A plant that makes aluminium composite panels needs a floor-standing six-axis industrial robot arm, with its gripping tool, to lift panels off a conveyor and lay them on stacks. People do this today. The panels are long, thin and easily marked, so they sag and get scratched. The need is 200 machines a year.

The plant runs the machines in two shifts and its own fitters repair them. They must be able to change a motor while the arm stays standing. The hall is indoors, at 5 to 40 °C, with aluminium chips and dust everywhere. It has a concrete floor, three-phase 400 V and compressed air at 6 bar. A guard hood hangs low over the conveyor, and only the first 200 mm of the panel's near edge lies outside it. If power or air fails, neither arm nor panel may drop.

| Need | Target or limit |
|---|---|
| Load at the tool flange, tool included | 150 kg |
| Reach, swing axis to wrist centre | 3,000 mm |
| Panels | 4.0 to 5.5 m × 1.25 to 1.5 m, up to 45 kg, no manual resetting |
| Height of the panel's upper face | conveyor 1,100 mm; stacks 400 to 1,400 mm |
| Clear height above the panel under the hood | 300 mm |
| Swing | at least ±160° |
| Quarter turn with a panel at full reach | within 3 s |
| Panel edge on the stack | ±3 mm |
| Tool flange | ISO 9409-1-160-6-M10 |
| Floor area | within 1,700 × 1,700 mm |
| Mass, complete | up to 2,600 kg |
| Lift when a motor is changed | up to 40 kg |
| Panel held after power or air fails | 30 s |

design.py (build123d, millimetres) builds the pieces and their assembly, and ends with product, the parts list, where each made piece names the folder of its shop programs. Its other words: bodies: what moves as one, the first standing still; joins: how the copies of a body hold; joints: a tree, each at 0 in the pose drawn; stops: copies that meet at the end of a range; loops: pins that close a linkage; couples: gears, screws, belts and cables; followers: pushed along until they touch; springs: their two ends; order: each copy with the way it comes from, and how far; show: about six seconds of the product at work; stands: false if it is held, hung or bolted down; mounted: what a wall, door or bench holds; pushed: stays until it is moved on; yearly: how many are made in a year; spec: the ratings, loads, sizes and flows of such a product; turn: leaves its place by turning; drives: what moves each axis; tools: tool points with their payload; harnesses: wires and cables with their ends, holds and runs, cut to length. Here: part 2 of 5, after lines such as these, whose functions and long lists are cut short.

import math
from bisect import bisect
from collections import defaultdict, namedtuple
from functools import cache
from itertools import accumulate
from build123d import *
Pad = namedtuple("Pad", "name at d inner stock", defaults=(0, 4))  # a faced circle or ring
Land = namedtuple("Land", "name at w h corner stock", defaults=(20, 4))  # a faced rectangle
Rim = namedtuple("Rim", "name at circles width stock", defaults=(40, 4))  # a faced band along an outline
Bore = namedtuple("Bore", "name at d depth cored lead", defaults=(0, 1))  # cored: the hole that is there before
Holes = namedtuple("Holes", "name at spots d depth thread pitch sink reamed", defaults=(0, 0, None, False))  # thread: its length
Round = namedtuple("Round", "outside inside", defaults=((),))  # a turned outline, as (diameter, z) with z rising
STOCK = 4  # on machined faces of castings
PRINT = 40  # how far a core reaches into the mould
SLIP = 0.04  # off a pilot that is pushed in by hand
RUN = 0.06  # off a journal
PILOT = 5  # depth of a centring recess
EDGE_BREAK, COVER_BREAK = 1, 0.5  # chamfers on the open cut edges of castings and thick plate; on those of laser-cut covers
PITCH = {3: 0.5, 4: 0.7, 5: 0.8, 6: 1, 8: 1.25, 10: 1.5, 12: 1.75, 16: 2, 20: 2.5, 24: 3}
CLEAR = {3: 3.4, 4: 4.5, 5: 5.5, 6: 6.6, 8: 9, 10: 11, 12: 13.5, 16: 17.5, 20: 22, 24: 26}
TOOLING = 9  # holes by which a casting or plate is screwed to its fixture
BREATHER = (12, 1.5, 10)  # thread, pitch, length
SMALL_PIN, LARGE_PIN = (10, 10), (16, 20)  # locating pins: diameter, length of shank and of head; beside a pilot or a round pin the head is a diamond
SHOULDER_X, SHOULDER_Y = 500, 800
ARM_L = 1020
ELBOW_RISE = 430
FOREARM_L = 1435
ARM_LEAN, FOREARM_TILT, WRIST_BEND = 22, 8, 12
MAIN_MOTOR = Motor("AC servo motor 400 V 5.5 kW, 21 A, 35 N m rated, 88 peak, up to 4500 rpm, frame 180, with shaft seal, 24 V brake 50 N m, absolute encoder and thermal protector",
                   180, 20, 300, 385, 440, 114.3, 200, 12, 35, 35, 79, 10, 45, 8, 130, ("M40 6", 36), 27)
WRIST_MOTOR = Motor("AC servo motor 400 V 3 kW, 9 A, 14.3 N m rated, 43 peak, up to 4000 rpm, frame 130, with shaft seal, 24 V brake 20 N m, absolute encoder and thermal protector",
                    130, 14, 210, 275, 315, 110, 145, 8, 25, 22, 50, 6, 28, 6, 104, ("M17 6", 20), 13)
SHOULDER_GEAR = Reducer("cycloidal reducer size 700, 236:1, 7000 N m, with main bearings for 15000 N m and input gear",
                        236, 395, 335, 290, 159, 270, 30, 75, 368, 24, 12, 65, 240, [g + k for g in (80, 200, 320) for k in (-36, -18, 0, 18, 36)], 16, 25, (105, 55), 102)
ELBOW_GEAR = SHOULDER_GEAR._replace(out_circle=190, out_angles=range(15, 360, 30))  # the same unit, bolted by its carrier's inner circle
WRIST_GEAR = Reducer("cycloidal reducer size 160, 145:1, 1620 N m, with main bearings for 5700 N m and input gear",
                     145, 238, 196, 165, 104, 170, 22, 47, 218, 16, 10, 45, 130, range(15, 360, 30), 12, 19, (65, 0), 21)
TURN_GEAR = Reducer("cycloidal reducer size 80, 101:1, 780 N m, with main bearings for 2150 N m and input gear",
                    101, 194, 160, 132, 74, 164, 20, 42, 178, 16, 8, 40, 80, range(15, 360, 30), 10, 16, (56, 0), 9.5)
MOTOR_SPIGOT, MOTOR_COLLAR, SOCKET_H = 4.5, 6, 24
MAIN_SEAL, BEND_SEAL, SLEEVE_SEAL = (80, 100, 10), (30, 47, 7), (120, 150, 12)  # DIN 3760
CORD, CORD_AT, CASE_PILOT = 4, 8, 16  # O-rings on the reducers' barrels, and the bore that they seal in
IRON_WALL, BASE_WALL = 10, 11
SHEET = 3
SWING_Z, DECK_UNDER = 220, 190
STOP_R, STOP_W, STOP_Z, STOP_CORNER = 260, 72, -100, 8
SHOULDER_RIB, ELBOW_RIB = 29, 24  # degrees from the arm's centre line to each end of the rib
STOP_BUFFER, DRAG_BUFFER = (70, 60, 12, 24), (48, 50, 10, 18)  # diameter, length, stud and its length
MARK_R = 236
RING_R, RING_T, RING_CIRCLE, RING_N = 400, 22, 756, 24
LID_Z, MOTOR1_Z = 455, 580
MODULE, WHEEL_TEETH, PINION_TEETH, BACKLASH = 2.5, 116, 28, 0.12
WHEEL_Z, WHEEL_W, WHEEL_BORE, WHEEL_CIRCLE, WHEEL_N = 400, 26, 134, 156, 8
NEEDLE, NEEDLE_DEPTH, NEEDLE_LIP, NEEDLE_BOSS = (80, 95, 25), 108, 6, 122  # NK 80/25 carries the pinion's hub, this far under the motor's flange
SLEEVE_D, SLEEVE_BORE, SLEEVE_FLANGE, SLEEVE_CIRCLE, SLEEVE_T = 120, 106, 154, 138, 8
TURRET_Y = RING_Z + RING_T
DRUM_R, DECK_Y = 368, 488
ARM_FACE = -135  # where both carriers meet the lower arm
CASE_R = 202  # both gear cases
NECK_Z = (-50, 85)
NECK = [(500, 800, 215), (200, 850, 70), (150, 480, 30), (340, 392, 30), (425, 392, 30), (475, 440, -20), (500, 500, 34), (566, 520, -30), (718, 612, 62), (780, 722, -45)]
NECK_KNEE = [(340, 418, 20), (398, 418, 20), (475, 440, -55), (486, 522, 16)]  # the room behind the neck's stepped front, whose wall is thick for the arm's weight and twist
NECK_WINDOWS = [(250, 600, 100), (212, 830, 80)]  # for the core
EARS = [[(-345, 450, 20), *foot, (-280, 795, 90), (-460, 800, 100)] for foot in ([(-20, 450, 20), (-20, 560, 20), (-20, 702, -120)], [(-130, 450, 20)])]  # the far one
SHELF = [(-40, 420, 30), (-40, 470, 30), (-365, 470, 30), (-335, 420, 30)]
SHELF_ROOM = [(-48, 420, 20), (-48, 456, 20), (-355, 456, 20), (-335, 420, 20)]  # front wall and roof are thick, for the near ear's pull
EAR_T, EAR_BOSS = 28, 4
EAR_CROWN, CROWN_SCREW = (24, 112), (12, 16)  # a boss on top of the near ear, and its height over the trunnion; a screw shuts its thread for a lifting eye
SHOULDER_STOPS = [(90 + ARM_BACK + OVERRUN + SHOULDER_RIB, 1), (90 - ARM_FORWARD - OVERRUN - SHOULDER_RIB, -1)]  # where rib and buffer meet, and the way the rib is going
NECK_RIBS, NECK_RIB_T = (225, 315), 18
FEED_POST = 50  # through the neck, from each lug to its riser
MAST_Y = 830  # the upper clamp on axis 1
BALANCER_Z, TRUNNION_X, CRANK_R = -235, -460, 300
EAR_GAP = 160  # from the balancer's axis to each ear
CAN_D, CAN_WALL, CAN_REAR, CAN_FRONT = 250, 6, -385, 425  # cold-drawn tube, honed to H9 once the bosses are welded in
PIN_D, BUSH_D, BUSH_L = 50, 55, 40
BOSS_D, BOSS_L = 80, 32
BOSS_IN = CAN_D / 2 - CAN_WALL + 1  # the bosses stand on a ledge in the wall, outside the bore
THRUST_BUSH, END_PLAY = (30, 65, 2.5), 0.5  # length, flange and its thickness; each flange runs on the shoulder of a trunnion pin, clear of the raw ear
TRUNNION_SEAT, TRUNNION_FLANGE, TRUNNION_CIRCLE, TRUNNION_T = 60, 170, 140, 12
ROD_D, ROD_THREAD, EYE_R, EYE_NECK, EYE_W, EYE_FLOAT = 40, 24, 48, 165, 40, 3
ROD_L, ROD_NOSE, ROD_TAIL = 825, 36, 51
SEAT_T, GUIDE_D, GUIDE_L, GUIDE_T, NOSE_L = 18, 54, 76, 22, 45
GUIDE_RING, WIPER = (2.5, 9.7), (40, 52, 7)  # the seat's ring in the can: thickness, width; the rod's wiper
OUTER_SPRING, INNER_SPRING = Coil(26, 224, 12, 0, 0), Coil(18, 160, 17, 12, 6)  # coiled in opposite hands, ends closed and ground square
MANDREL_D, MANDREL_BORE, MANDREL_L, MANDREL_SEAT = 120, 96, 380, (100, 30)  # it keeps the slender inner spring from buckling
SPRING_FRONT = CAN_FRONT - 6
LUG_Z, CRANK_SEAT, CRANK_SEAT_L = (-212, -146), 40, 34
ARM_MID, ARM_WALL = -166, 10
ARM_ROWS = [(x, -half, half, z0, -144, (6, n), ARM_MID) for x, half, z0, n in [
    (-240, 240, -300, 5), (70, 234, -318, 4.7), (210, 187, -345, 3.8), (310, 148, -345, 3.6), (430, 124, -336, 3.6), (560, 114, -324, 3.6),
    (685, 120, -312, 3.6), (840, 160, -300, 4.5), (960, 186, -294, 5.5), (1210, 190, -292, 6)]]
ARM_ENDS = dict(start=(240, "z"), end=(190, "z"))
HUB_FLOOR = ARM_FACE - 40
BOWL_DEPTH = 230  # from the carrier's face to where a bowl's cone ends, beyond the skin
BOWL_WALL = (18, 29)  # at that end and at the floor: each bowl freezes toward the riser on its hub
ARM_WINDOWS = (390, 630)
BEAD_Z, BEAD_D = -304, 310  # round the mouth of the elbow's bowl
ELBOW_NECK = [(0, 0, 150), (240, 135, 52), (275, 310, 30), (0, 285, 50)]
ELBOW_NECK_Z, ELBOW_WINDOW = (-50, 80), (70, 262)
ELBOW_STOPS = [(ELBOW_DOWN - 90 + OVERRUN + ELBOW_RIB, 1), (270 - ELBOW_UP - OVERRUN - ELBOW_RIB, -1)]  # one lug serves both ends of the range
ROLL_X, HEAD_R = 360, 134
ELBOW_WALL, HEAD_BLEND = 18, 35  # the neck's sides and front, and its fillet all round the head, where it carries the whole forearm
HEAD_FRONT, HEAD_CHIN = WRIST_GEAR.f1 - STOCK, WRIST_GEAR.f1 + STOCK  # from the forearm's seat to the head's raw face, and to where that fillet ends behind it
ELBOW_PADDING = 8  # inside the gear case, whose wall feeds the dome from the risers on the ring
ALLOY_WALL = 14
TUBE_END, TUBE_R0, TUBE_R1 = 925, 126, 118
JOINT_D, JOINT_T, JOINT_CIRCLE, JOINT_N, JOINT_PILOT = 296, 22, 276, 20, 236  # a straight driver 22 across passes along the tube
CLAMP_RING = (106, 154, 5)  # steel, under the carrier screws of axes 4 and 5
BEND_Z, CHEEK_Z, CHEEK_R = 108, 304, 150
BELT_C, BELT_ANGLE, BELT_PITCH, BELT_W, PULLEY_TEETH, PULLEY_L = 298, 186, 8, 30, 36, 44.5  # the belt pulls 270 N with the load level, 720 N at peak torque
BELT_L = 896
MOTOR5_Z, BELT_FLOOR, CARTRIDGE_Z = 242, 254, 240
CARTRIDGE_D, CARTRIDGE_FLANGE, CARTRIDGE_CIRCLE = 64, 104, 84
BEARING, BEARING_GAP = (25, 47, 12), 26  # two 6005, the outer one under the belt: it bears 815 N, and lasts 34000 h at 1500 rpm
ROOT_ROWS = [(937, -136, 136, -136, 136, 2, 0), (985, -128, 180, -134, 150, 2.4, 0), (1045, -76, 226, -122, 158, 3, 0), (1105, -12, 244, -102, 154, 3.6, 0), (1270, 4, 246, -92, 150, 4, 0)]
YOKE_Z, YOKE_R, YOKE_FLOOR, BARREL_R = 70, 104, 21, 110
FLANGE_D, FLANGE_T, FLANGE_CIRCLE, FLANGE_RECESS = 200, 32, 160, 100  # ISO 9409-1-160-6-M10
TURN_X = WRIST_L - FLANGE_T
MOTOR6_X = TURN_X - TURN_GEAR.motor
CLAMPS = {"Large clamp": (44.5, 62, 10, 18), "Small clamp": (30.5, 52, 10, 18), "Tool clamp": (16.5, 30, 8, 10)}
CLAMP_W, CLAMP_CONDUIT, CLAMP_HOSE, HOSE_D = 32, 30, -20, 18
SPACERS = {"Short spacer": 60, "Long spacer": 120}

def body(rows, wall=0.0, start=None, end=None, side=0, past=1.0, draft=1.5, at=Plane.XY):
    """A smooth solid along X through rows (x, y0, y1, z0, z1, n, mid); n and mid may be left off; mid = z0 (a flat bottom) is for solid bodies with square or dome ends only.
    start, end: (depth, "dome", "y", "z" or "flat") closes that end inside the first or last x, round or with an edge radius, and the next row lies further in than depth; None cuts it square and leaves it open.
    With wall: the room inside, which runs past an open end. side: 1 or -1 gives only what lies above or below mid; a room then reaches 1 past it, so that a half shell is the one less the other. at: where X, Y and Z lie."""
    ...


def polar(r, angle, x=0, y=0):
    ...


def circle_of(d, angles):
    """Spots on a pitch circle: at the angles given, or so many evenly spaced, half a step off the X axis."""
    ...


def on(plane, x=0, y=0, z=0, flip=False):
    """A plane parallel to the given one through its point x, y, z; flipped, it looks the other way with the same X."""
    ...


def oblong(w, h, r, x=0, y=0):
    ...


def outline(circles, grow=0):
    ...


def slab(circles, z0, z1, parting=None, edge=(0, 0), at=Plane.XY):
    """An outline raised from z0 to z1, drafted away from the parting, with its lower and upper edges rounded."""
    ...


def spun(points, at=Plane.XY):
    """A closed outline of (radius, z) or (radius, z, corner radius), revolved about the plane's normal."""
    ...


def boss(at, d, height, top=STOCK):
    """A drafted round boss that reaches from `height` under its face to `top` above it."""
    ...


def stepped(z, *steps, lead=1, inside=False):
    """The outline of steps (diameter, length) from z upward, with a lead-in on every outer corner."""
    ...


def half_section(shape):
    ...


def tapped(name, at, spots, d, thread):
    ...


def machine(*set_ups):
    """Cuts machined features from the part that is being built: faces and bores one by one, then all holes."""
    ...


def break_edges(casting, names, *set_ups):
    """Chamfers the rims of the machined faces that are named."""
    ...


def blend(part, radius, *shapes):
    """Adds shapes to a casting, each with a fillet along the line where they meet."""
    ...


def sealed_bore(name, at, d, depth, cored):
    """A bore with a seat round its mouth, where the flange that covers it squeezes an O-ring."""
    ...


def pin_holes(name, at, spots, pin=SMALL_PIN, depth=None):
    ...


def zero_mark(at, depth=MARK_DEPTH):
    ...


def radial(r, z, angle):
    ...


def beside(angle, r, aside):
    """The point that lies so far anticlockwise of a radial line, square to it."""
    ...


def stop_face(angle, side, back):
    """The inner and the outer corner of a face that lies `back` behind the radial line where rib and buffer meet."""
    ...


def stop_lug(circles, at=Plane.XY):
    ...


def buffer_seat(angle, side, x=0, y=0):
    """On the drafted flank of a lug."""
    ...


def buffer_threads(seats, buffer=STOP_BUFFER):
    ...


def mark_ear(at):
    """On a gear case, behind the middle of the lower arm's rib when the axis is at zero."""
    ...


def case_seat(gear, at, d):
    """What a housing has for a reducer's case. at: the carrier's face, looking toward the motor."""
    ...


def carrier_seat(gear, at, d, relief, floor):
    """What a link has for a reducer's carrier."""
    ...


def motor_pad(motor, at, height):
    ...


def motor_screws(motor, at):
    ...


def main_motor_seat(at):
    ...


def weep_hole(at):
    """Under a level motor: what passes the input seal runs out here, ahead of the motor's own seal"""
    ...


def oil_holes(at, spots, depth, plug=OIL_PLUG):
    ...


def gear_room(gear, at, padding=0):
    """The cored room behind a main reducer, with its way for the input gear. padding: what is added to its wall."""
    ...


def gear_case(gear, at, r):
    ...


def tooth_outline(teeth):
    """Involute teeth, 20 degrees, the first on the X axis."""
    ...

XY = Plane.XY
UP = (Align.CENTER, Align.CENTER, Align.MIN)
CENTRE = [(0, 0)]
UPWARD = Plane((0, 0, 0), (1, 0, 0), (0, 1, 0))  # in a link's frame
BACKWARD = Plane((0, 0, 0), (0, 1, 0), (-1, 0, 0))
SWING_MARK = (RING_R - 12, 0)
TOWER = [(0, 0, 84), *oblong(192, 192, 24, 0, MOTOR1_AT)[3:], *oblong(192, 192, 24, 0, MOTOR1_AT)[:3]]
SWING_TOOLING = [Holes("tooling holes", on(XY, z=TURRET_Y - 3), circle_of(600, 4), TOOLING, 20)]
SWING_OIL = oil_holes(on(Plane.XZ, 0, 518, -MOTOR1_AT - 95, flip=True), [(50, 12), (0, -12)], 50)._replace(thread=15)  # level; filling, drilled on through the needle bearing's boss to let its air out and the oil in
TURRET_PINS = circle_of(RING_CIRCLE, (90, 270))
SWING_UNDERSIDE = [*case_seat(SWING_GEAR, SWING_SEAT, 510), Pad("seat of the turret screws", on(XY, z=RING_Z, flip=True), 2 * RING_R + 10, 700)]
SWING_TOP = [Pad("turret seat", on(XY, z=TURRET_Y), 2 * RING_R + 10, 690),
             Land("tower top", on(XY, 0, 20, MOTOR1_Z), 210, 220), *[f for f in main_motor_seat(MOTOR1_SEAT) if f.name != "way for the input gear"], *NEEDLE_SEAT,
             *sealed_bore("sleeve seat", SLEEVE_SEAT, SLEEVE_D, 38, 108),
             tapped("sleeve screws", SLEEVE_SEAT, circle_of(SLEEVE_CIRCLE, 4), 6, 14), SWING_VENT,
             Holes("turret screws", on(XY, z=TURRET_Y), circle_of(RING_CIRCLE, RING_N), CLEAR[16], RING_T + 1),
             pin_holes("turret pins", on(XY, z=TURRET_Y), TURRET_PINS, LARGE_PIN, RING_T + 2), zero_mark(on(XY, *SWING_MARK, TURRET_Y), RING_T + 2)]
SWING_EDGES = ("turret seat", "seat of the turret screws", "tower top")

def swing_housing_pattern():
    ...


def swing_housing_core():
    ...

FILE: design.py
def make_swing_housing():
    with BuildPart() as hat:
        add(swing_housing_pattern())
        add(swing_housing_core(), mode=Mode.SUBTRACT)
        machine(SWING_TOOLING, [SWING_OIL], SWING_UNDERSIDE, SWING_TOP)
        break_edges(hat, SWING_EDGES, SWING_UNDERSIDE, SWING_TOP)
    return hat.part


# ---- Turret: drum, box neck with the shoulder's gear case, and two ears for the balancer
SHOULDER_SEAT = on(XY, SHOULDER_X, SHOULDER_Y, ARM_FACE)
MOTOR2_SEAT = on(SHOULDER_SEAT, z=SHOULDER_GEAR.motor)
EAR_OUT = EAR_GAP + EAR_T + EAR_BOSS
EAR_FACES = [on(XY, TRUNNION_X, SHOULDER_Y, BALANCER_Z + side * EAR_OUT, flip=side < 0) for side in (-1, 1)]
CROWN_SEAT = on(UPWARD, TRUNNION_X, EAR_GAP + EAR_T / 2 - BALANCER_Z, SHOULDER_Y + EAR_CROWN[1])
TURRET_FOOT = on(UPWARD, z=TURRET_Y, flip=True)
DECK_CLAMPS = [on(UPWARD, x, -z, DECK_Y + 30) for x, z in ((-315, 50), (-30, 315))]
SIDE_CLAMPS = [on(XY, x, 535, BALANCER_Z - EAR_OUT, flip=True) for x in (-330, -50)]
MAST_CLAMP = on(BACKWARD, MAST_Y, -CLAMP_CONDUIT, -CLAMPS["Large clamp"][1] / 2 - SPACERS["Short spacer"])
SHOULDER = on(XY, SHOULDER_X, SHOULDER_Y)
SHOULDER_STOP_SEATS = [buffer_seat(*stop, SHOULDER_X, SHOULDER_Y) for stop in SHOULDER_STOPS]
SHOULDER_LUGS = [[*stop_face(angle, side, STOP_BUFFER[1]), *[(*beside(angle, r, side * 140), 12) for r in (240, 214)]][::side] for angle, side in SHOULDER_STOPS]
FEED_POSTS = [on(SHOULDER, *beside(angle, STOP_R - 12, side * (STOP_BUFFER[1] + 30)), NECK_Z[0]) for angle, side in SHOULDER_STOPS]
SHOULDER_OIL = oil_holes(on(MOTOR2_SEAT, z=-8), circle_of(222, (90, 270)), 32)


def clamp_seats(seats):
    return [f for at in seats for f in (Pad("clamp boss", at, 50), tapped("clamp screw", at, CENTRE, 10, 22))]


def stop_web(angle, side):
    """It ties a lug to the far wall of the neck."""
    return slab([(*beside(angle, STOP_R + 4, side * 50), 7), (*beside(angle, 220, side * 160), 7)], *NECK_Z, at=SHOULDER)


def neck_rib(x):
    """Between the deck and the near wall of the neck."""
    return slab([(DECK_Y - 6, 36, 6), (DECK_Y + 124, 40, 6), (DECK_Y - 2, 134, 6)], -NECK_RIB_T / 2, NECK_RIB_T / 2, edge=(4, 4), at=on(BACKWARD, z=-x))


def ear_seat(at):
    return [Pad("trunnion face", at, TRUNNION_FLANGE + 12), Bore("trunnion seat", at, TRUNNION_SEAT, EAR_T + EAR_BOSS + 1)]


TURRET_TOOLING = [Holes("tooling holes", on(UPWARD, z=DECK_Y + 12), circle_of(560, (45, 70, 215, 240, 300, 325)), TOOLING, 34),
                  *[Holes("tooling hole", on(XY, x, y, z, flip), CENTRE, TOOLING, 32) for flip, side in ((False, 1), (True, -1))
                    for x, y, z in [*[(*at, NECK_Z[not flip]) for at in ((400, 560), (175, 760), (260, 880))], *[(*at, BALANCER_Z + side * (EAR_GAP + EAR_T)) for at in ((-345, 790), (-440, 680), (-230, 600))]]]]
TURRET_UNDERSIDE = [Pad("foot ring", TURRET_FOOT, 2 * RING_R + 10, 690), tapped("turret screws", TURRET_FOOT, circle_of(RING_CIRCLE, RING_N), 16, 27),
                    pin_holes("turret pins", TURRET_FOOT, TURRET_PINS, LARGE_PIN, 56), zero_mark(on(TURRET_FOOT, -SWING_MARK[0]), 48)]
TURRET_NEAR = case_seat(SHOULDER_GEAR, SHOULDER_SEAT, 2 * CASE_R + 8)
NEAR_EAR, FAR_EAR = [*ear_seat(EAR_FACES[0]), *clamp_seats(SIDE_CLAMPS)[::2]], ear_seat(EAR_FACES[1])
TURRET_FAR = main_motor_seat(MOTOR2_SEAT)
TURRET_JIG = [*clamp_seats([*DECK_CLAMPS, *SIDE_CLAMPS, MAST_CLAMP])[1::2], *[tapped("trunnion screws", at, circle_of(TRUNNION_CIRCLE, (0, 90, 180, 270)), 10, 21) for at in EAR_FACES],
              *buffer_threads(SHOULDER_STOP_SEATS), zero_mark(on(SHOULDER, 0, MARK_R, 6), 62), weep_hole(MOTOR2_SEAT), tapped("lifting thread", CROWN_SEAT, CENTRE, CROWN_SCREW[0], CROWN_SCREW[1] + 3)]
TURRET_EDGES = ("foot ring", "reducer face", "motor face", "trunnion face", "clamp boss")


@cache
def turret_pattern():
    with BuildPart() as turret:
        add(spun([(0, TURRET_Y - STOCK), (RING_R, TURRET_Y - STOCK), (RING_R, TURRET_Y + 38, 6), (DRUM_R, TURRET_Y + 46, 12), (DRUM_R, DECK_Y, 24), (0, DECK_Y + 18)], UPWARD))
        blend(turret, 10, slab(NECK, *NECK_Z, 0, (14, 18)))
        blend(turret, 10, gear_case(SHOULDER_GEAR, SHOULDER_SEAT, CASE_R))
        blend(turret, 4, motor_pad(MAIN_MOTOR, MOTOR2_SEAT, 12))
        add(slab(SHELF, BALANCER_Z - EAR_GAP - EAR_T + 6, -20, -20, (18, 0)))
        for side, ear, face in zip((-1, 1), EARS, EAR_FACES):
            z = BALANCER_Z + side * (EAR_GAP + EAR_T / 2)
            blend(turret, 10, slab(ear, z - EAR_T / 2, z + EAR_T / 2, edge=(7, 7)))
            blend(turret, 3, boss(face, TRUNNION_FLANGE + 4, 10))
        blend(turret, 3, *[boss(at, 42, 12) for at in SIDE_CLAMPS])
        blend(turret, 4, *[boss(at, 42, 40, 0) for at in DECK_CLAMPS], boss(MAST_CLAMP, 36, 50, 0))
        blend(turret, 6, *[stop_lug(lug, SHOULDER) for lug in SHOULDER_LUGS])
        add([mark_ear(SHOULDER.rotated((0, 0, 90))), boss(CROWN_SEAT, EAR_CROWN[0], 20, 0), *[neck_rib(x) for x in NECK_RIBS]])
    return turret.part


@cache
def turret_cores():
    with BuildPart() as drum:
        add(spun([(0, TURRET_Y - 60), (DRUM_R - IRON_WALL, TURRET_Y - 60), (DRUM_R - IRON_WALL, DECK_Y - 12, 12), (0, DECK_Y + 5)], UPWARD))
        add(slab(SHELF_ROOM, BALANCER_Z - EAR_GAP - 4, -100, -100, (6, 0)))
        add(slab([(x, -y, r + 12) for x, y, r in TOWER[::-1]], DECK_Y - 30, DECK_Y + 60, at=UPWARD))
    inside = [(x, y, r - IRON_WALL) for x, y, r in NECK]
    with BuildPart() as neck:
        add(slab([(330, 880, 50), *inside[1:3], *NECK_KNEE, *inside[7:-1], (600, 760, 20)], NECK_Z[0] + IRON_WALL, NECK_Z[1] - IRON_WALL, 0, (8, 8)))
        add([boss(on(XY, x, y, NECK_Z[1] + PRINT), d, 70, 0) for x, y, d in NECK_WINDOWS])
        with Locations(SHOULDER_SEAT):
            Cylinder(CASE_R - 4, 400, align=UP, mode=Mode.SUBTRACT)
        add([spun([(0, 0), (DRUM_R + 2, 0), (DRUM_R + 2, DECK_Y + 6), (0, DECK_Y + 6)], UPWARD), *[stop_web(*stop) for stop in SHOULDER_STOPS]], mode=Mode.SUBTRACT)
        with Locations(*FEED_POSTS):
            Cylinder(FEED_POST / 2, NECK_Z[1] - NECK_Z[0], align=UP, mode=Mode.SUBTRACT)
    return [drum.part, neck.part, gear_room(SHOULDER_GEAR, SHOULDER_SEAT)]


def make_turret():
    with BuildPart() as turret:
        add(turret_pattern())
        add(turret_cores(), mode=Mode.SUBTRACT)
        machine(TURRET_TOOLING, [SHOULDER_OIL], TURRET_UNDERSIDE, TURRET_NEAR, TURRET_FAR, NEAR_EAR, FAR_EAR, TURRET_JIG)
        break_edges(turret, TURRET_EDGES, TURRET_UNDERSIDE, TURRET_NEAR, TURRET_FAR, NEAR_EAR, FAR_EAR)
    return turret.part


# ---- Lower arm: a waisted hollow shell with a bowl at each hub and the balancer's crank
ARM_HUBS = [(SHOULDER_GEAR, on(XY, 0, 0, ARM_FACE), 152, 200), (ELBOW_GEAR, on(XY, ARM_L, 0, ARM_FACE), 119, 136)]  # with the bowl's radius at floor and mouth
ARM_RIBS = [(XY, SHOULDER_RIB), (on(XY, ARM_L).rotated((0, 0, 180)), ELBOW_RIB)]
RIB_Z = STOP_Z + STOP_W / 2 + 2
ARM_MARKS = [zero_mark(on(at, MARK_R, 0, RIB_Z)) for at, _ in ARM_RIBS]
CRANK_FACE = on(XY, 0, CRANK_R, LUG_Z[0], flip=True)
ARM_CLAMPS = [on(XY, 330, -90, -356, flip=True), on(XY, 710, -80, -326, flip=True)]
ARM_OIL = [oil_holes(on(at, z=HUB_FLOOR - ARM_FACE + 8, flip=True), circle_of(80, (90, 270)), 30) for _, at, _, _ in ARM_HUBS]
ARM_INSIDE = [f for gear, at, _, _ in ARM_HUBS for f in carrier_seat(gear, at, gear.carrier + 50, gear.out_circle - 60, ARM_FACE - HUB_FLOOR)]
ARM_OUTSIDE = [*[Pad("seat of the carrier screws", on(at, z=HUB_FLOOR - ARM_FACE, flip=True), gear.out_circle + 27, gear.out_circle - 72) for gear, at, _, _ in ARM_HUBS],
               Pad("crank face", CRANK_FACE, 96), Bore("crank pin seat", CRANK_FACE, CRANK_SEAT, CRANK_SEAT_L),
               Holes("crank screw", on(CRANK_FACE, z=-CRANK_SEAT_L), CENTRE, 16, 33, 33, PITCH[16]), *clamp_seats(ARM_CLAMPS)]
ARM_EDGES = ("hub rim", "crank face", "clamp boss")


def stop_rib(at, half):
    """A waisted bar from one flank of the arm to the other."""
    end = [*stop_face(-half, 1, 0), stop_face(-half, 1, 8)[1]]
    return slab([*end, (MARK_R + 100, 0, -88), *[(x, -y, r) for x, y, r in end[::-1]], (0, 0, 14 - MARK_R)], ARM_MID + 12, RIB_Z, ARM_MID, (0, 3), at)


@cache
def lower_arm_pattern():
    with BuildPart() as arm:
        add(body(ARM_ROWS, **ARM_ENDS))
        blend(arm, 10, slab([(0, CRANK_R, 56), (-70, 200, 20), (100, 195, 20)], LUG_Z[0] + 3, LUG_Z[1], ARM_MID, (4, 8)))
        blend(arm, 3, boss(CRANK_FACE, 84, 8), boss(on(XY, ARM_L, 0, BEAD_Z, flip=True), BEAD_D, 60, 0))
        blend(arm, 5, *[stop_rib(*rib) for rib in ARM_RIBS])
        blend(arm, 10, *[boss(at, 42, 100) for at in ARM_CLAMPS])
        for gear, at, floor_r, mouth_r in ARM_HUBS:
            floor, r = HUB_FLOOR - ARM_FACE, gear.out_circle / 2 - 30
            blend(arm, 8, boss(on(at, z=PILOT), gear.carrier + 36, 30))
            add(spun([(0, -6), (r - 4, -6, 4), (r, 12), (0, 12)], at), mode=Mode.SUBTRACT)
            add(spun([(0, -BOWL_DEPTH), (mouth_r, -BOWL_DEPTH), (floor_r, floor - STOCK, 4), (r + 6, floor - STOCK), (r - 6, floor + 8, 4), (0, floor + 8)], at), mode=Mode.SUBTRACT)
    return arm.part


def arm_windows():
    return [slab([(x - 35, 0, 42), (x + 35, 0, 42)], -180, -100, -180) for x in ARM_WINDOWS]


@cache
def lower_arm_core():
    with BuildPart() as core:
        add(body(ARM_ROWS, ARM_WALL, **ARM_ENDS))
        for _, at, floor_r, mouth_r in ARM_HUBS:
            mouth = mouth_r + BOWL_WALL[0]
            taper = (floor_r + BOWL_WALL[1] - mouth) / (BOWL_DEPTH + HUB_FLOOR - ARM_FACE)
            add(spun([(0, -BOWL_DEPTH), (mouth, -BOWL_DEPTH), (mouth + taper * (BOWL_DEPTH + 10), 10), (0, 10)], at), mode=Mode.SUBTRACT)
        add([boss(at, 36, 50) for at in ARM_CLAMPS], mode=Mode.SUBTRACT)
        add(arm_windows())
    return core.part


def make_lower_arm():
    with BuildPart() as arm:
        add(lower_arm_pattern())
        add(lower_arm_core(), mode=Mode.SUBTRACT)
        machine(ARM_OIL, ARM_INSIDE, ARM_MARKS, ARM_OUTSIDE)
        break_edges(arm, ARM_EDGES, ARM_INSIDE, ARM_OUTSIDE)
    return arm.part


# ---- Elbow housing: the elbow's gear case, a box neck, and the head that carries axis 4
ELBOW_SEAT = on(XY, z=ARM_FACE)
MOTOR3_SEAT = on(ELBOW_SEAT, z=ELBOW_GEAR.motor)
ROLL_SEAT = on(BACKWARD, ELBOW_RISE, 0, -ROLL_X)
MOTOR4_SEAT = on(ROLL_SEAT, z=WRIST_GEAR.motor)
ELBOW_STOP_SEATS = [buffer_seat(*stop) for stop in ELBOW_STOPS]
ELBOW_LUG = [corner for angle, side in ELBOW_STOPS for corner in stop_face(angle, side, STOP_BUFFER[1])[::side]]
ELBOW_LUG_AT = sum(angle for angle, _ in ELBOW_STOPS) / 2
ELBOW_JIG = [*buffer_threads(ELBOW_STOP_SEATS), zero_mark(on(XY, 0, -MARK_R, 6), 62), zero_mark(on(UPWARD, ROLL_X - 65, 0, ELBOW_RISE + HEAD_R)), weep_hole(MOTOR3_SEAT)]
HEAD_CLAMPS = [on(XY, 240, ELBOW_RISE, -HEAD_R - 16, flip=True), on(XY, 240, ELBOW_RISE, HEAD_R + 16)]
ELBOW_OIL = oil_holes(on(MOTOR3_SEAT, z=-8), circle_of(222, (90, 270)), 32)
ROLL_OIL = oil_holes(on(MOTOR4_SEAT, z=-8), circle_of(164, (90, 270)), 26)
ELBOW_TOOLING = [Holes("tooling hole", on(XY, *ELBOW_WINDOW, ELBOW_NECK_Z[0], flip=True), [(-20, 0), (20, 0)], TOOLING, 20),
                 *[Holes("tooling holes", on(BACKWARD, 262, 0, -x, flip), [(0, z if flip else -z) for z in (-8, 44)], TOOLING, 30) for x, flip in ((-66, False), (305, True))]]
ELBOW_NEAR = [*case_seat(ELBOW_GEAR, ELBOW_SEAT, 2 * CASE_R + 8), *clamp_seats(HEAD_CLAMPS[:1])]
ELBOW_FAR = [*main_motor_seat(MOTOR3_SEAT), *clamp_seats(HEAD_CLAMPS[1:])]


def wrist_motor_seat(at):
    return [Land("motor face", at, WRIST_MOTOR.side + 5, WRIST_MOTOR.side + 5, 25), sealed_bore("motor pilot", at, WRIST_MOTOR.pilot, PILOT, 56)[0], motor_screws(WRIST_MOTOR, at)]


def wrist_motor_pilot(at):
    """It is bored through from the reducer's side, in one set-up with the reducer's pilot."""
    return Bore("motor pilot", on(at, z=-30, flip=True), WRIST_MOTOR.pilot, 35, 56, 0)


def wrist_gear_room(gear, at):
    r, face = gear.barrel / 2 - STOCK, gear.motor
    return spun([(0, gear.f1 - 50), (r, gear.f1 - 46), (r, gear.f1 + CASE_PILOT - STOCK), (r + 6, gear.f1 + CASE_PILOT + 2), (r + 6, gear.length + 2), (r + 14, gear.length + 10, 6), (r + 14, face - 30, 8), (30, face - 30), (30, face + 40), (0, face + 42)], at)


ELBOW_FRONT = [*case_seat(WRIST_GEAR, ROLL_SEAT, 2 * HEAD_R + 6), wrist_motor_pilot(MOTOR4_SEAT)]
ELBOW_BACK = wrist_motor_seat(MOTOR4_SEAT)
ELBOW_EDGES = ("reducer face", "motor face", "clamp boss")


def head_outside(front=HEAD_FRONT):
    face = WRIST_GEAR.motor
    return spun([(0, front), (HEAD_R, front), (HEAD_R, 100, 40), (HEAD_R - 8, face - 12, 22), (0, face - 4)], ROLL_SEAT)


@cache
def elbow_housing_pattern():
    with BuildPart() as housing:
        add(slab(ELBOW_NECK, *ELBOW_NECK_Z, 0, (8, 18)))
        blend(housing, HEAD_BLEND, head_outside(0))
        add(spun([(0, -1), (2 * HEAD_R, -1), (2 * HEAD_R, HEAD_CHIN), (HEAD_R - 1, HEAD_CHIN, 2.5), (HEAD_R - 1, HEAD_FRONT), (0, HEAD_FRONT)], ROLL_SEAT), mode=Mode.SUBTRACT)  # the head's face and its chin
        add(gear_case(ELBOW_GEAR, ELBOW_SEAT, CASE_R))
        blend(housing, 4, motor_pad(MAIN_MOTOR, MOTOR3_SEAT, 12), motor_pad(WRIST_MOTOR, MOTOR4_SEAT, 16), *[boss(at, 42, 30) for at in HEAD_CLAMPS])
        blend(housing, 8, stop_lug(ELBOW_LUG))
        add(mark_ear(XY.rotated((0, 0, -90))))
    return housing.part


@cache
def elbow_housing_cores():
    inside = [(x, y, r - wall) for (x, y, r), wall in zip(ELBOW_NECK[1:], (ELBOW_WALL, ELBOW_WALL, ALLOY_WALL))]
    with BuildPart() as neck:
        add(slab([(0, 60, 110), *inside], ELBOW_NECK_Z[0] + ELBOW_WALL, ELBOW_NECK_Z[1] - ELBOW_WALL, 0, (8, 8)))
        add(boss(on(XY, *ELBOW_WINDOW, ELBOW_NECK_Z[1] + PRINT), 70, 70, 0))  # core window
        Cylinder(CASE_R - 4, 400, mode=Mode.SUBTRACT)
        web = Rot(0, 0, ELBOW_LUG_AT) * slab(oblong(18, 170, 8, STOP_R - 6), *ELBOW_NECK_Z)  # it carries the stop's moment
        add(head_outside(), mode=Mode.SUBTRACT)
        add(web, mode=Mode.SUBTRACT)
    return [neck.part, gear_room(ELBOW_GEAR, ELBOW_SEAT, ELBOW_PADDING), wrist_gear_room(WRIST_GEAR, ROLL_SEAT)]


def make_elbow_housing():
    with BuildPart() as housing:
        add(elbow_housing_pattern())
        add(elbow_housing_cores(), mode=Mode.SUBTRACT)
        machine([ELBOW_OIL, ROLL_OIL], ELBOW_TOOLING, ELBOW_NEAR, ELBOW_FAR, ELBOW_FRONT, ELBOW_BACK, ELBOW_JIG)
        break_edges(housing, ELBOW_EDGES, ELBOW_NEAR, ELBOW_FAR, ELBOW_FRONT, ELBOW_BACK)
    return housing.part


# ---- Forearm: a tapered tube along z, from the carrier of reducer 4
TUBE_L, TUBE_FLOOR, TUBE_PORT = TUBE_END - ROLL_X, 26, 90
JOINT_PIN = circle_of(JOINT_CIRCLE - 4, (0,))
RING_SEAT = CLAMP_RING[1] + 3
COLLAR_D, COLLAR_L = 2 * TUBE_R1 + 14, 6.6  # what the seat of the wrist screws leaves behind the flange
FOREARM_HOLES = [Holes("carrier screws", on(XY, flip=True), circle_of(WRIST_GEAR.out_circle, WRIST_GEAR.out_angles), CLEAR[12], TUBE_FLOOR + 1),
                 Holes("wrist screws", on(XY, z=TUBE_L), circle_of(JOINT_CIRCLE, JOINT_N), CLEAR[10], JOINT_T + 1),
                 pin_holes("carrier pin", on(XY, flip=True), [WRIST_GEAR.pin]), pin_holes("wrist pin", on(XY, z=TUBE_L), JOINT_PIN), zero_mark(radial(TUBE_R0, 14, 0))]


def forearm_pattern():
    back = TUBE_L - JOINT_T
    return spun([(0, -PILOT - 3), (TUBE_R0, -PILOT - 3, 8), (TUBE_R0, 230, 400), (TUBE_R1, back - 30, 200), (TUBE_R1, back - 8, 4), (JOINT_D / 2, back - 2), (JOINT_D / 2, TUBE_L + 3), (100, TUBE_L + 10), (0, TUBE_L + 10)])


def forearm_core():
    r0, r1 = TUBE_R0 - ALLOY_WALL, TUBE_R1 - ALLOY_WALL
    return spun([(0, -62), (TUBE_PORT / 2, -60), (TUBE_PORT / 2, TUBE_FLOOR + 3), (r0, TUBE_FLOOR + 3, 14), (r0, 230, 400), (r1, TUBE_L - 52, 200), (r1, TUBE_L + 70), (0, TUBE_L + 74)])


def make_forearm():
    with BuildPart() as tube:
        add(forearm_pattern())
        add(forearm_core(), mode=Mode.SUBTRACT)
        machine([Pad("rear face", on(XY, z=-PILOT, flip=True), JOINT_D), Bore("carrier pilot", on(XY, z=-PILOT, flip=True), WRIST_GEAR.carrier, PILOT),
                 Pad("seat of the wrist screws", on(XY, z=TUBE_L - JOINT_T, flip=True), JOINT_D + 4, COLLAR_D, 8), Pad("seat of the clamp ring", on(XY, z=TUBE_FLOOR), RING_SEAT)])
        spigot = (JOINT_PILOT - SLIP) / 2
        add(spun([(0, TUBE_L + 4), (spigot - 1, TUBE_L + 4), (spigot, TUBE_L + 3), (spigot, TUBE_L), (JOINT_D, TUBE_L), (JOINT_D, TUBE_L + 14), (0, TUBE_L + 14)]), mode=Mode.SUBTRACT)
        rims = tube.edges().filter_by(GeomType.CIRCLE).group_by(SortBy.RADIUS)
        chamfer([*rims.group(JOINT_D / 2), rims.group(COLLAR_D / 2).sort_by(Axis.Z)[0]], EDGE_BREAK)
        machine(FOREARM_HOLES)
    return tube.part


def make_clamp_ring():
    bore, outside, thickness = CLAMP_RING
    with BuildPart() as ring:
        with BuildSketch():
            Circle(outside / 2)
            Circle(bore / 2, mode=Mode.SUBTRACT)
            with Locations(*FOREARM_HOLES[0].spots):
                Circle(CLEAR[WRIST_GEAR.out_screw] / 2, mode=Mode.SUBTRACT)
        extrude(amount=thickness)
    return ring.part


# ---- Wrist arm: a root that wraps motor 5, and one cheek with the belt room and reducer 5
MOTOR5_AT = polar(BELT_C, BELT_ANGLE, FOREARM_L)
CHEEK = [(FOREARM_L, 0, CHEEK_R), (*MOTOR5_AT, 134)]
BELT_ROOM = [(x, y, r - 34) for x, y, r in CHEEK]
BELT_COVER = [(x, y, r - 12) for x, y, r in CHEEK]
BELT_COVER_SCREWS = [polar(r - 23, BELT_ANGLE + turn + a, x, y) for (x, y, r), turn in zip(CHEEK, (180, 0)) for a in (-90, -30, 30, 90)]
BEND_SEAT = on(XY, FOREARM_L, 0, BEND_Z)
MOTOR5_SEAT = Plane((*MOTOR5_AT, MOTOR5_Z), (0, 1, 0), (0, 0, -1))
CARTRIDGE_SEAT = on(XY, FOREARM_L, 0, CARTRIDGE_Z)
JOINT_FACE = on(BACKWARD, z=-TUBE_END)
ROOT_CLAMP = on(UPWARD, 992, 0, 156)
# The tension roller has the pulleys' teeth and runs inside the belt, which is never bent backwards
IDLER_AT = math.sqrt((BELT_L - PULLEY_TEETH * BELT_PITCH - BELT_C) ** 2 - BELT_C ** 2) / 2  # from the line of the pulleys
IDLER_THROW = 5  # its eccentric takes up or lets out 3 of belt
IDLER_SEAT = on(XY, *polar(IDLER_AT, BELT_ANGLE - 90, *polar(BELT_C / 2 + IDLER_THROW, BELT_ANGLE, FOREARM_L)), BELT_FLOOR + 2)
CHEEK_RIM = [Plane(BEND_SEAT.location * radial(CHEEK_R, 74, a).location) for a in (67.5, -67.5, 90)]
BEND_OIL = [oil_holes(at, CENTRE, 52) for at in CHEEK_RIM[:2]]  # outside the belt room
BEND_MARK = zero_mark(CHEEK_RIM[2])
WRIST_ARM_TOOLING = [Holes("tooling holes", on(XY, *MOTOR5_AT, BELT_FLOOR), circle_of(168, (90, 270)), TOOLING, 20),
                     Holes("drain holes", on(BEND_SEAT, z=WRIST_GEAR.f1, flip=True), circle_of(330, (155, 205)), TOOLING, 42)]
NOSE_DRAINS = WRIST_ARM_TOOLING[1]._replace(spots=circle_of(256, (-22.5, 22.5)))
WRIST_ARM_NEAR = [*case_seat(WRIST_GEAR, BEND_SEAT, 262), Land("motor face", MOTOR5_SEAT, WRIST_MOTOR.side + 12, WRIST_MOTOR.side + 12, 25)]

WRIST_ARM_FAR = [Rim("cover seat", on(XY, z=CHEEK_Z), [(x, y, r - 17) for x, y, r in CHEEK]), Pad("idler boss", IDLER_SEAT, 46),
                 Bore("cartridge recess", on(CARTRIDGE_SEAT, z=BELT_FLOOR - CARTRIDGE_Z), CARTRIDGE_FLANGE + 2, BELT_FLOOR - CARTRIDGE_Z, 50, 0),
                 *sealed_bore("cartridge seat", CARTRIDGE_SEAT, CARTRIDGE_D, 22, 50),
                 Bore("motor pilot", on(XY, *MOTOR5_AT, BELT_FLOOR), WRIST_MOTOR.pilot, 18, 96),
                 Holes("motor screws", on(XY, *MOTOR5_AT, BELT_FLOOR), circle_of(WRIST_MOTOR.circle, 4), 8, 12, 12, PITCH[8]),
                 tapped("cartridge screws", CARTRIDGE_SEAT, circle_of(CARTRIDGE_CIRCLE, 4), 6, 13), tapped("idler screw", IDLER_SEAT, CENTRE, 8, 18),
                 tapped("cover screws", on(XY, z=CHEEK_Z), BELT_COVER_SCREWS, 6, 12)]
WRIST_ARM_BACK = [Pad("forearm face", JOINT_FACE, JOINT_D + 8, 200), Bore("forearm pilot", JOINT_FACE, JOINT_PILOT, PILOT, 204), pin_holes("wrist pin", JOINT_FACE, JOINT_PIN),
                  Holes("wrist screws", JOINT_FACE, circle_of(JOINT_CIRCLE, JOINT_N), 10, 26.5, 24, PITCH[10])]  # the drill's point stays inside the flange
WRIST_ARM_EDGES = ("reducer face", "forearm face")


@cache
def wrist_arm_pattern():
    with BuildPart() as arm:
        add(body(ROOT_ROWS, end=(120, "y"), at=Plane.XZ))
        add(spun([(0, -36), (JOINT_D / 2, -32, 5), (JOINT_D / 2, STOCK), (0, STOCK)], JOINT_FACE))
        blend(arm, 10, slab(CHEEK, BEND_Z + WRIST_GEAR.f1 + 4, CHEEK_Z + STOCK, edge=(22, 12)))
        blend(arm, 4, boss(on(BEND_SEAT, z=WRIST_GEAR.f1, flip=True), 246, 12), boss(ROOT_CLAMP, 42, 40, 0))
    return arm.part


@cache
def wrist_arm_core():
    with BuildPart() as core:
        add(slab([(x, y, r - ALLOY_WALL) for x, y, r in CHEEK], BEND_Z + WRIST_GEAR.f1 + 18, CHEEK_Z - 20, edge=(10, 6)))
        add(slab(BELT_ROOM, BELT_FLOOR, CHEEK_Z + PRINT))
        add(spun([(0, 0), (140, 0), (140, 82), (113, 82, 6), (113, BELT_FLOOR - BEND_Z, 8), (0, BELT_FLOOR - BEND_Z)], BEND_SEAT), mode=Mode.SUBTRACT)
        add([slab(oblong(290, 320, 20, MOTOR5_AT[0] - 50, MOTOR5_AT[1]), 0, BELT_FLOOR, edge=(0, 8)), boss(IDLER_SEAT, 38, 90)], mode=Mode.SUBTRACT)
        add(slab(oblong(166, 196, 50, *MOTOR5_AT), -150, MOTOR5_Z - STOCK, edge=(0, 4)))
        add(spun([(0, -20), (50, -20), (50, 20), (0, 20)], MOTOR5_SEAT))
        add(spun([(0, 10), (94, 10), (94, 59), (100, 65), (100, 112, 4), (27, 112), (27, 152), (0, 152)], BEND_SEAT))
        add(body([(870, -106, 106, -106, 106, 2, 0), (952, -106, 106, -106, 106, 2, 0), (995, -98, 150, -112, 128, 2.5, 0), (1040, -58, 186, -102, 138, 3, 0), (1080, -12, 192, -88, 134, 3.4, 0)], at=Plane.XZ))
    return core.part


def make_wrist_arm():
    with BuildPart() as arm:
        add(wrist_arm_pattern())
        add(wrist_arm_core(), mode=Mode.SUBTRACT)
        machine(WRIST_ARM_TOOLING, BEND_OIL, [NOSE_DRAINS, BEND_MARK], WRIST_ARM_NEAR, WRIST_ARM_FAR, WRIST_ARM_BACK, clamp_seats([ROOT_CLAMP])[1:])
        break_edges(arm, WRIST_ARM_EDGES, WRIST_ARM_NEAR, WRIST_ARM_BACK)
    return arm.part


def make_belt_cover():
    with BuildPart() as cover:
        with BuildSketch():
            add(outline(BELT_COVER))
            with Locations(*BELT_COVER_SCREWS):
                Circle(CLEAR[6] / 2, mode=Mode.SUBTRACT)
        extrude(amount=SHEET)
        chamfer(cover.faces().sort_by(Axis.Z)[-1].outer_wire().edges(), COVER_BREAK)
    return cover.part


# ---- Wrist housing: a deep trough round motor 6, from the carrier of reducer 5 to the barrel of reducer 6
YOKE_SEAT = on(XY, z=BEND_Z)
TURN_SEAT = on(BACKWARD, z=-TURN_X)
MOTOR6_SEAT = on(BACKWARD, z=-MOTOR6_X)
BARREL_CLAMP = on(UPWARD, 345, 0, BARREL_R + 18)
YOKE_ROWS = [(x, near, far, -half, half, n, 0) for x, near, far, half, n in [
    (-YOKE_R, 14, 106, YOKE_R, 7), (30, 0, 106, YOKE_R, 7), (120, -30, 106, YOKE_R, 6), (200, -50, 104, 103, 4.4), (260, -72, 101, 101, 2.9), (310, -94, 98, 98, 2.1)]]
WRIST_HOUSING_MARKS = [zero_mark(on(UPWARD, 0, -60, YOKE_R)), zero_mark(on(UPWARD, TURN_X - 58, 0, -BARREL_R, flip=True))]
TURN_OIL = oil_holes(on(MOTOR6_SEAT, z=-4), circle_of(149, (0, 180)), 30)
YOKE_TOOLING = Holes("tooling holes", YOKE_SEAT, [(0, -20), (0, 20), (150, -50), (150, 50)], TOOLING, 42)
WRIST_HOUSING_FAR = carrier_seat(WRIST_GEAR, YOKE_SEAT, 204, 80, YOKE_FLOOR)
WRIST_HOUSING_NEAR = [Pad("seat of the clamp ring", on(YOKE_SEAT, z=-YOKE_FLOOR, flip=True), RING_SEAT, CLAMP_RING[0] - 10, BEND_Z - YOKE_FLOOR - YOKE_Z + 10)]
WRIST_HOUSING_FRONT = [*case_seat(TURN_GEAR, TURN_SEAT, 2 * BARREL_R + 6), wrist_motor_pilot(MOTOR6_SEAT)]
WRIST_HOUSING_BACK = wrist_motor_seat(MOTOR6_SEAT)
WRIST_HOUSING_EDGES = ("hub rim", "reducer face")


@cache
def wrist_housing_pattern():
    with BuildPart() as housing:
        add(body(YOKE_ROWS, start=(YOKE_R, "y"), at=Plane.XZ))
        add(spun([(0, YOKE_Z + 10), (96, YOKE_Z + 10), (94, BEND_Z + PILOT + STOCK), (42, BEND_Z + PILOT + STOCK), (38, BEND_Z - 1), (0, BEND_Z - 1)]))
        blend(housing, 10, spun([(0, TURN_GEAR.f1 - STOCK), (BARREL_R, TURN_GEAR.f1 - STOCK), (BARREL_R, TURN_X - MOTOR6_X - 4, 16), (0, TURN_X - MOTOR6_X - 4)], TURN_SEAT))
        add(motor6_pocket(), mode=Mode.SUBTRACT)
        add(spun([(0, YOKE_Z - 1), (70, YOKE_Z - 1), (52, BEND_Z - YOKE_FLOOR + 1, 4), (0, BEND_Z - YOKE_FLOOR + 1)]), mode=Mode.SUBTRACT)
        add(motor_pad(WRIST_MOTOR, MOTOR6_SEAT, 10))
        blend(housing, 8, boss(BARREL_CLAMP, 42, 26, 0))
    return housing.part


def motor6_pocket():
    return slab(oblong(160, 240, 14, 0, 120 - YOKE_Z), -5, MOTOR6_X + YOKE_R + 10, at=MOTOR6_SEAT)


def make_wrist_housing():
    with BuildPart() as housing:
        add(wrist_housing_pattern())
        add(wrist_gear_room(TURN_GEAR, TURN_SEAT), mode=Mode.SUBTRACT)
        machine([TURN_OIL, YOKE_TOOLING], WRIST_HOUSING_FAR, WRIST_HOUSING_FRONT, WRIST_HOUSING_BACK, WRIST_HOUSING_MARKS, clamp_seats([BARREL_CLAMP])[1:])
        machine(WRIST_HOUSING_NEAR)
        break_edges(housing, WRIST_HOUSING_EDGES, WRIST_HOUSING_FAR, WRIST_HOUSING_FRONT)
    return housing.part


def turned(shape, *features):
    """A turned piece: its half section revolved, then the holes."""
    with BuildPart() as piece:
        revolve(half_section(shape), Axis.Z)
        machine(features)
    return piece.part


def keyway_of(shaft, key):
    """DIN 6885: the width, and how far the hub's groove reaches from the axis."""
    return key, shaft / 2 + {6: 2.8, 10: 3.3}[key]


def key_block(width, reach, z0, z1):
    return Solid.make_box(reach, width, z1 - z0, Plane((0, -width / 2, z0)))


# ---- Spur stage and cable sleeve of axis 1
PINION_END, PINION_W, PINION_HUB, PINION_BORE = WHEEL_Z - 2 - MOTOR1_Z, WHEEL_W + 4, NEEDLE_DEPTH - 2, MAIN_MOTOR.shaft_l + 2 - MOTOR_COLLAR
PINION_KEYED = 52
PINION = Round(stepped(PINION_END, (MODULE * (PINION_TEETH + 2), PINION_W), lead=0)[1:-1] + [(56, PINION_END + PINION_W), (56, -MOTOR_COLLAR - PINION_HUB)] + stepped(-MOTOR_COLLAR - PINION_HUB, (MAIN_SEAL[0], PINION_HUB)),
               [(CLEAR[8], PINION_END), (CLEAR[8], -MOTOR_COLLAR - PINION_BORE), (44, -MOTOR_COLLAR - PINION_BORE), (44, -MOTOR_COLLAR - PINION_KEYED),
                (MAIN_MOTOR.shaft, -MOTOR_COLLAR - PINION_KEYED), (MAIN_MOTOR.shaft, -MOTOR_COLLAR - 1), (MAIN_MOTOR.shaft + 2, -MOTOR_COLLAR)])
WHEEL = Round([(MODULE * (WHEEL_TEETH + 2), 0), (MODULE * (WHEEL_TEETH + 2), WHEEL_W)], stepped(0, (WHEEL_BORE, WHEEL_W), inside=True))
WHEEL_HOLES = [Holes("screws", on(XY, z=WHEEL_W), circle_of(WHEEL_CIRCLE, WHEEL_N), CLEAR[8], WHEEL_W + 1)]
SLEEVE_L = MOTOR1_Z - DECK_UNDER - 8
SLEEVE = Round(stepped(-SLEEVE_L, (SLEEVE_D - 0.2, SLEEVE_L), (SLEEVE_FLANGE, SLEEVE_T)), stepped(-SLEEVE_L, (SLEEVE_BORE, SLEEVE_L + SLEEVE_T), lead=3, inside=True))
SLEEVE_HOLES = [Holes("screws", on(XY, z=SLEEVE_T), circle_of(SLEEVE_CIRCLE, 4), CLEAR[6], SLEEVE_T + 1)]


def make_swing_pinion():
    with BuildPart() as pinion:
        revolve(half_section(PINION), Axis.Z)
        split(bisect_by=on(XY, z=PINION_END + PINION_W))
        with BuildSketch(on(XY, z=PINION_END)):
            add(tooth_outline(PINION_TEETH))
            Circle(CLEAR[8] / 2, mode=Mode.SUBTRACT)
        extrude(amount=PINION_W)
        add(key_block(*keyway_of(MAIN_MOTOR.shaft, MAIN_MOTOR.key), -MOTOR_COLLAR - PINION_KEYED, 0), mode=Mode.SUBTRACT)
    return pinion.part


def make_swing_wheel():
    with BuildPart() as wheel:
        extrude(tooth_outline(WHEEL_TEETH), WHEEL_W, dir=(0, 0, 1))
        revolve(half_section(Round(WHEEL.inside)), Axis.Z, mode=Mode.SUBTRACT)
        machine(WHEEL_HOLES)
    return wheel.part


def make_cable_sleeve():
    return turned(SLEEVE, *SLEEVE_HOLES)


# ---- Balancer: z runs from the trunnions toward the crank, x along the trunnions
CAN_BORE, CAN_PORT = CAN_D - 2 * CAN_WALL, BOSS_D + 0.4
CAP_SCREW_Z = CAN_REAR + 10
CAP_SCREWS = [radial(CAN_D / 2, CAP_SCREW_Z, a) for a in range(45, 360, 90)]
CAN_HOLES = [Holes("cap screws", at, CENTRE, CLEAR[6], CAN_WALL + 1) for at in CAP_SCREWS]
CAN_PORTS = [[Bore("seat of the trunnion boss", radial(CAN_D / 2, 0, a), CAN_PORT, CAN_D / 2 - BOSS_IN, 0, 0), Bore("run-out for its bore", radial(BOSS_IN, 0, a), BUSH_D + 9, 8, 0, 0)] for a in (0, 180)]
NOSE = Round([(CAN_BORE - 2.6, SPRING_FRONT - 10), (CAN_BORE - 0.6, SPRING_FRONT - 9), (CAN_BORE - 0.6, CAN_FRONT), (CAN_D, CAN_FRONT), (CAN_D, CAN_FRONT + 4), (196, CAN_FRONT + NOSE_L - 16), (90, CAN_FRONT + NOSE_L - 16), (84, CAN_FRONT + NOSE_L)],
             stepped(SPRING_FRONT - 10, (OUTER_SPRING.d + 2, 10), (INNER_SPRING.d + 2, INNER_SPRING.front), (GUIDE_D, CAN_FRONT + NOSE_L - SPRING_FRONT - INNER_SPRING.front), inside=True))
CAP = Round([(78, CAN_REAR - 44), (90, CAN_REAR - 38), (90, CAN_REAR - 14), (CAN_D - 16, CAN_REAR - 14), (CAN_D, CAN_REAR - 6), (CAN_D, CAN_REAR), (CAN_BORE - 0.6, CAN_REAR), (CAN_BORE - 0.6, CAN_REAR + 19), (CAN_BORE - 2.6, CAN_REAR + 20)],
            [(10, CAN_REAR - 44), (10, CAN_REAR), (200, CAN_REAR), (200, CAN_REAR + 20)])  # a cover that bears no load; the hole vents the can
CAP_VENT = oil_holes(on(XY, z=CAN_REAR - 44, flip=True), CENTRE, 45, BREATHER)._replace(name="breather")  # its filter keeps the dust out
CAP_HOLES = [CAP_VENT, *[tapped("cap screws", on(at, z=-CAN_WALL), CENTRE, 6, 12) for at in CAP_SCREWS]]
TRUNNION_BOSS = Round(stepped(0, (BOSS_D, BOSS_L)), stepped(0, (BUSH_D, BOSS_L), inside=True))
TRUNNION_SEAT_L = EAR_OUT - BOSS_IN - BOSS_L - THRUST_BUSH[2] - END_PLAY
TRUNNION = Round(stepped(-TRUNNION_SEAT_L - THRUST_BUSH[0], (PIN_D - RUN, THRUST_BUSH[0]), (TRUNNION_SEAT - SLIP, TRUNNION_SEAT_L), (TRUNNION_FLANGE, TRUNNION_T)))
TRUNNION_HOLES = [Holes("screws", on(XY, z=TRUNNION_T), circle_of(TRUNNION_CIRCLE, (0, 90, 180, 270)), CLEAR[10], TRUNNION_T + 1)]
CRANK_JOURNAL, CRANK_HEAD = EYE_W + 2 * EYE_FLOAT, 10
CRANK_OUT = CRANK_JOURNAL + CRANK_HEAD
CRANK_PIN = Round(stepped(-CRANK_OUT, (76, CRANK_HEAD), (PIN_D - RUN, CRANK_JOURNAL), (CRANK_SEAT - SLIP, CRANK_SEAT_L - 1)), [(CLEAR[16], -CRANK_OUT), (CLEAR[16], CRANK_SEAT_L - 1)])
# Off the robot the eye rests on the guide and holds the springs in the can. With the arm upright it stands 3 clear: a forked shim there frees the crank pin.
GUIDE_FLANGE, GUIDE_SCREWS, GUIDE_SINK = 84, circle_of(69, 4), 6
WIPER_Z, GREASE_Z, GREASE_GROOVE = GUIDE_T - WIPER[2] - 1, 6, (ROD_D + 3, 7)
GUIDE = Round(stepped(-GUIDE_L, (GUIDE_D - RUN, GUIDE_L), (GUIDE_FLANGE, GUIDE_T)), stepped(-GUIDE_L, (ROD_D, GUIDE_L + WIPER_Z), (WIPER[1], GUIDE_T - WIPER_Z), inside=True))
GUIDE_HOLES = [Holes("screws", on(XY, z=GUIDE_T), GUIDE_SCREWS, CLEAR[5], GUIDE_T + 1, sink=(10, GUIDE_SINK)),
               Holes("grease nipple", radial(GUIDE_FLANGE / 2, GREASE_Z, 180), CENTRE, 6, (GUIDE_FLANGE - ROD_D) / 2, 8, PITCH[6])]
NOSE_HOLES = [tapped("guide screws", on(XY, z=CAN_FRONT + NOSE_L), GUIDE_SCREWS, 5, 12)]
ROD_RELIEF = (19.6, 7)
ROD = Round(stepped(-ROD_L - ROD_TAIL, (ROD_THREAD, ROD_TAIL - ROD_RELIEF[1]), ROD_RELIEF, (ROD_D - RUN, ROD_L), ROD_RELIEF, (ROD_THREAD, ROD_NOSE - ROD_RELIEF[1]), lead=2.2))
# The seat's steps and the nose's recesses centre both springs, and the seat's ring carries the rod's far end in the greased can
SPRING_SEAT = Round(stepped(-SEAT_T, (CAN_BORE - 2, SEAT_T), (OUTER_SPRING.d - 2 * OUTER_SPRING.wire - 2, INNER_SPRING.rear), MANDREL_SEAT),
                    stepped(-SEAT_T, (ROD_THREAD + 0.5, SEAT_T), (ROD_D, INNER_SPRING.rear + MANDREL_SEAT[1]), lead=0.5, inside=True))
MANDREL = Round(stepped(0, (MANDREL_D, MANDREL_L), lead=6), stepped(0, (MANDREL_SEAT[0] + 0.1, MANDREL_SEAT[1] + 2), (MANDREL_BORE, MANDREL_L - MANDREL_SEAT[1] - 2), inside=True))
MANDREL_SCREWS, MANDREL_SINK = [(12, 0), (24, 0)], 6
MANDREL_HOLES = [Holes("screws", radial(MANDREL_D / 2, 0, 0), MANDREL_SCREWS, CLEAR[5], 12, sink=(10, MANDREL_SINK))]
SEAT_HOLES = [tapped("mandrel screws", radial(MANDREL_SEAT[0] / 2, INNER_SPRING.rear, 0), MANDREL_SCREWS, 5, 11)]
RING_GROOVE, RING_GROOVE_Z = CAN_BORE - 2 * GUIDE_RING[0] - 0.6, -(SEAT_T + GUIDE_RING[1]) / 2
EYE_OUTLINE = [(0, 0, EYE_R), (6 - EYE_NECK, 30, 6), (6 - EYE_NECK, -30, 6)]
EYE_BORE = Bore("bush seat", on(XY, z=EYE_W / 2), BUSH_D, EYE_W + 1)
EYE_THREAD = tapped("rod thread", on(BACKWARD, z=EYE_NECK), CENTRE, ROD_THREAD, ROD_NOSE + 5)


def make_balancer_can():
    return turned(Round([(CAN_D, CAN_REAR), (CAN_D, CAN_FRONT)], [(CAN_BORE, CAN_REAR), (CAN_BORE, CAN_FRONT)]), *CAN_PORTS[0], *CAN_PORTS[1], *CAN_HOLES)


def make_balancer_nose():
    return turned(NOSE, *NOSE_HOLES)


def make_balancer_cap():
    return turned(CAP, *CAP_HOLES)


def make_trunnion_boss():
    return turned(TRUNNION_BOSS)


def make_trunnion_pin():
    return turned(TRUNNION, *TRUNNION_HOLES)


def make_crank_pin():
    return turned(CRANK_PIN)


def make_rod_guide():
    with BuildPart() as guide:
        revolve(half_section(GUIDE), Axis.Z)
        with Locations((0, 0, GREASE_Z)):
            Cylinder(GREASE_GROOVE[0] / 2, GREASE_GROOVE[1], mode=Mode.SUBTRACT)
        machine(GUIDE_HOLES)
    return guide.part


def make_balancer_rod():
    return turned(ROD)


def make_spring_seat():
    with BuildPart() as seat:
        revolve(half_section(SPRING_SEAT), Axis.Z)
        add(Pos(0, 0, RING_GROOVE_Z) * plain_ring(RING_GROOVE, CAN_D, GUIDE_RING[1]), mode=Mode.SUBTRACT)
        machine(SEAT_HOLES)
    return seat.part


def make_rod_eye():
    with BuildPart() as eye:
        extrude(outline(EYE_OUTLINE), EYE_W / 2, both=True)
        machine([EYE_BORE, EYE_THREAD])
    return eye.part


CRANK_AT = polar(CRANK_R, 180 + ARM_LEAN, SHOULDER_X, SHOULDER_Y)
EYE_Z = math.dist(CRANK_AT, (TRUNNION_X, SHOULDER_Y))
SPRING_REAR = EYE_Z - EYE_NECK - ROD_L


def plain_ring(bore, outside, length):
    return turned(Round([(outside, 0), (outside, length)], [(bore, 0), (bore, length)]))


def fitted_length(coil):
    return SPRING_FRONT + coil.front - SPRING_REAR - coil.rear


def make_spring(coil):
    return plain_ring(coil.d - 2 * coil.wire, coil.d, fitted_length(coil))


def make_spring_mandrel():
    return turned(MANDREL, *MANDREL_HOLES)


# ---- Wrist
CARTRIDGE_T, CARTRIDGE_IN, CARTRIDGE_OUT, CARTRIDGE_NOSE, CARTRIDGE_LIP = 10, 27, 36, 58, 2.5  # its nose reaches into the dished pulley
CARTRIDGE = Round(stepped(-CARTRIDGE_IN, (CARTRIDGE_D - SLIP, CARTRIDGE_IN), (CARTRIDGE_FLANGE, CARTRIDGE_T), (CARTRIDGE_NOSE, CARTRIDGE_OUT - CARTRIDGE_T)),
                  stepped(-CARTRIDGE_IN, (BEARING[1], CARTRIDGE_IN + CARTRIDGE_OUT - CARTRIDGE_LIP), (42, CARTRIDGE_LIP), lead=0.5, inside=True))
BEARINGS_L = 2 * BEARING[2] + BEARING_GAP
BEARING_SPACER = Round(stepped(0, (31, BEARING_GAP), lead=0.5), stepped(0, (BEARING[0] + 0.1, BEARING_GAP), lead=0.5, inside=True))
CLIP_GROOVE, CLIP_T = (49.5, 1.85), 1.75  # DIN 472, 47
CLIP_Z = CARTRIDGE_OUT - CARTRIDGE_LIP - BEARINGS_L - CLIP_GROOVE[1]
CARTRIDGE_HOLES = [Holes("screws", on(XY, z=CARTRIDGE_T), circle_of(CARTRIDGE_CIRCLE, 4), CLEAR[6], CARTRIDGE_T + 1, sink=(11, 4))]
FLANGE_DEPTH = 18  # 8 stay free above the carrier screws, for a tool's spigot
TOOL_FLANGE = Round(stepped(-PILOT, (FLANGE_D, FLANGE_T + PILOT)), stepped(-PILOT, (TURN_GEAR.carrier, PILOT), (40, FLANGE_T - FLANGE_DEPTH), (FLANGE_RECESS, FLANGE_DEPTH), inside=True))
TOOL_SCREWS, TOOL_PIN = circle_of(FLANGE_CIRCLE, 6), circle_of(FLANGE_CIRCLE, (0,))
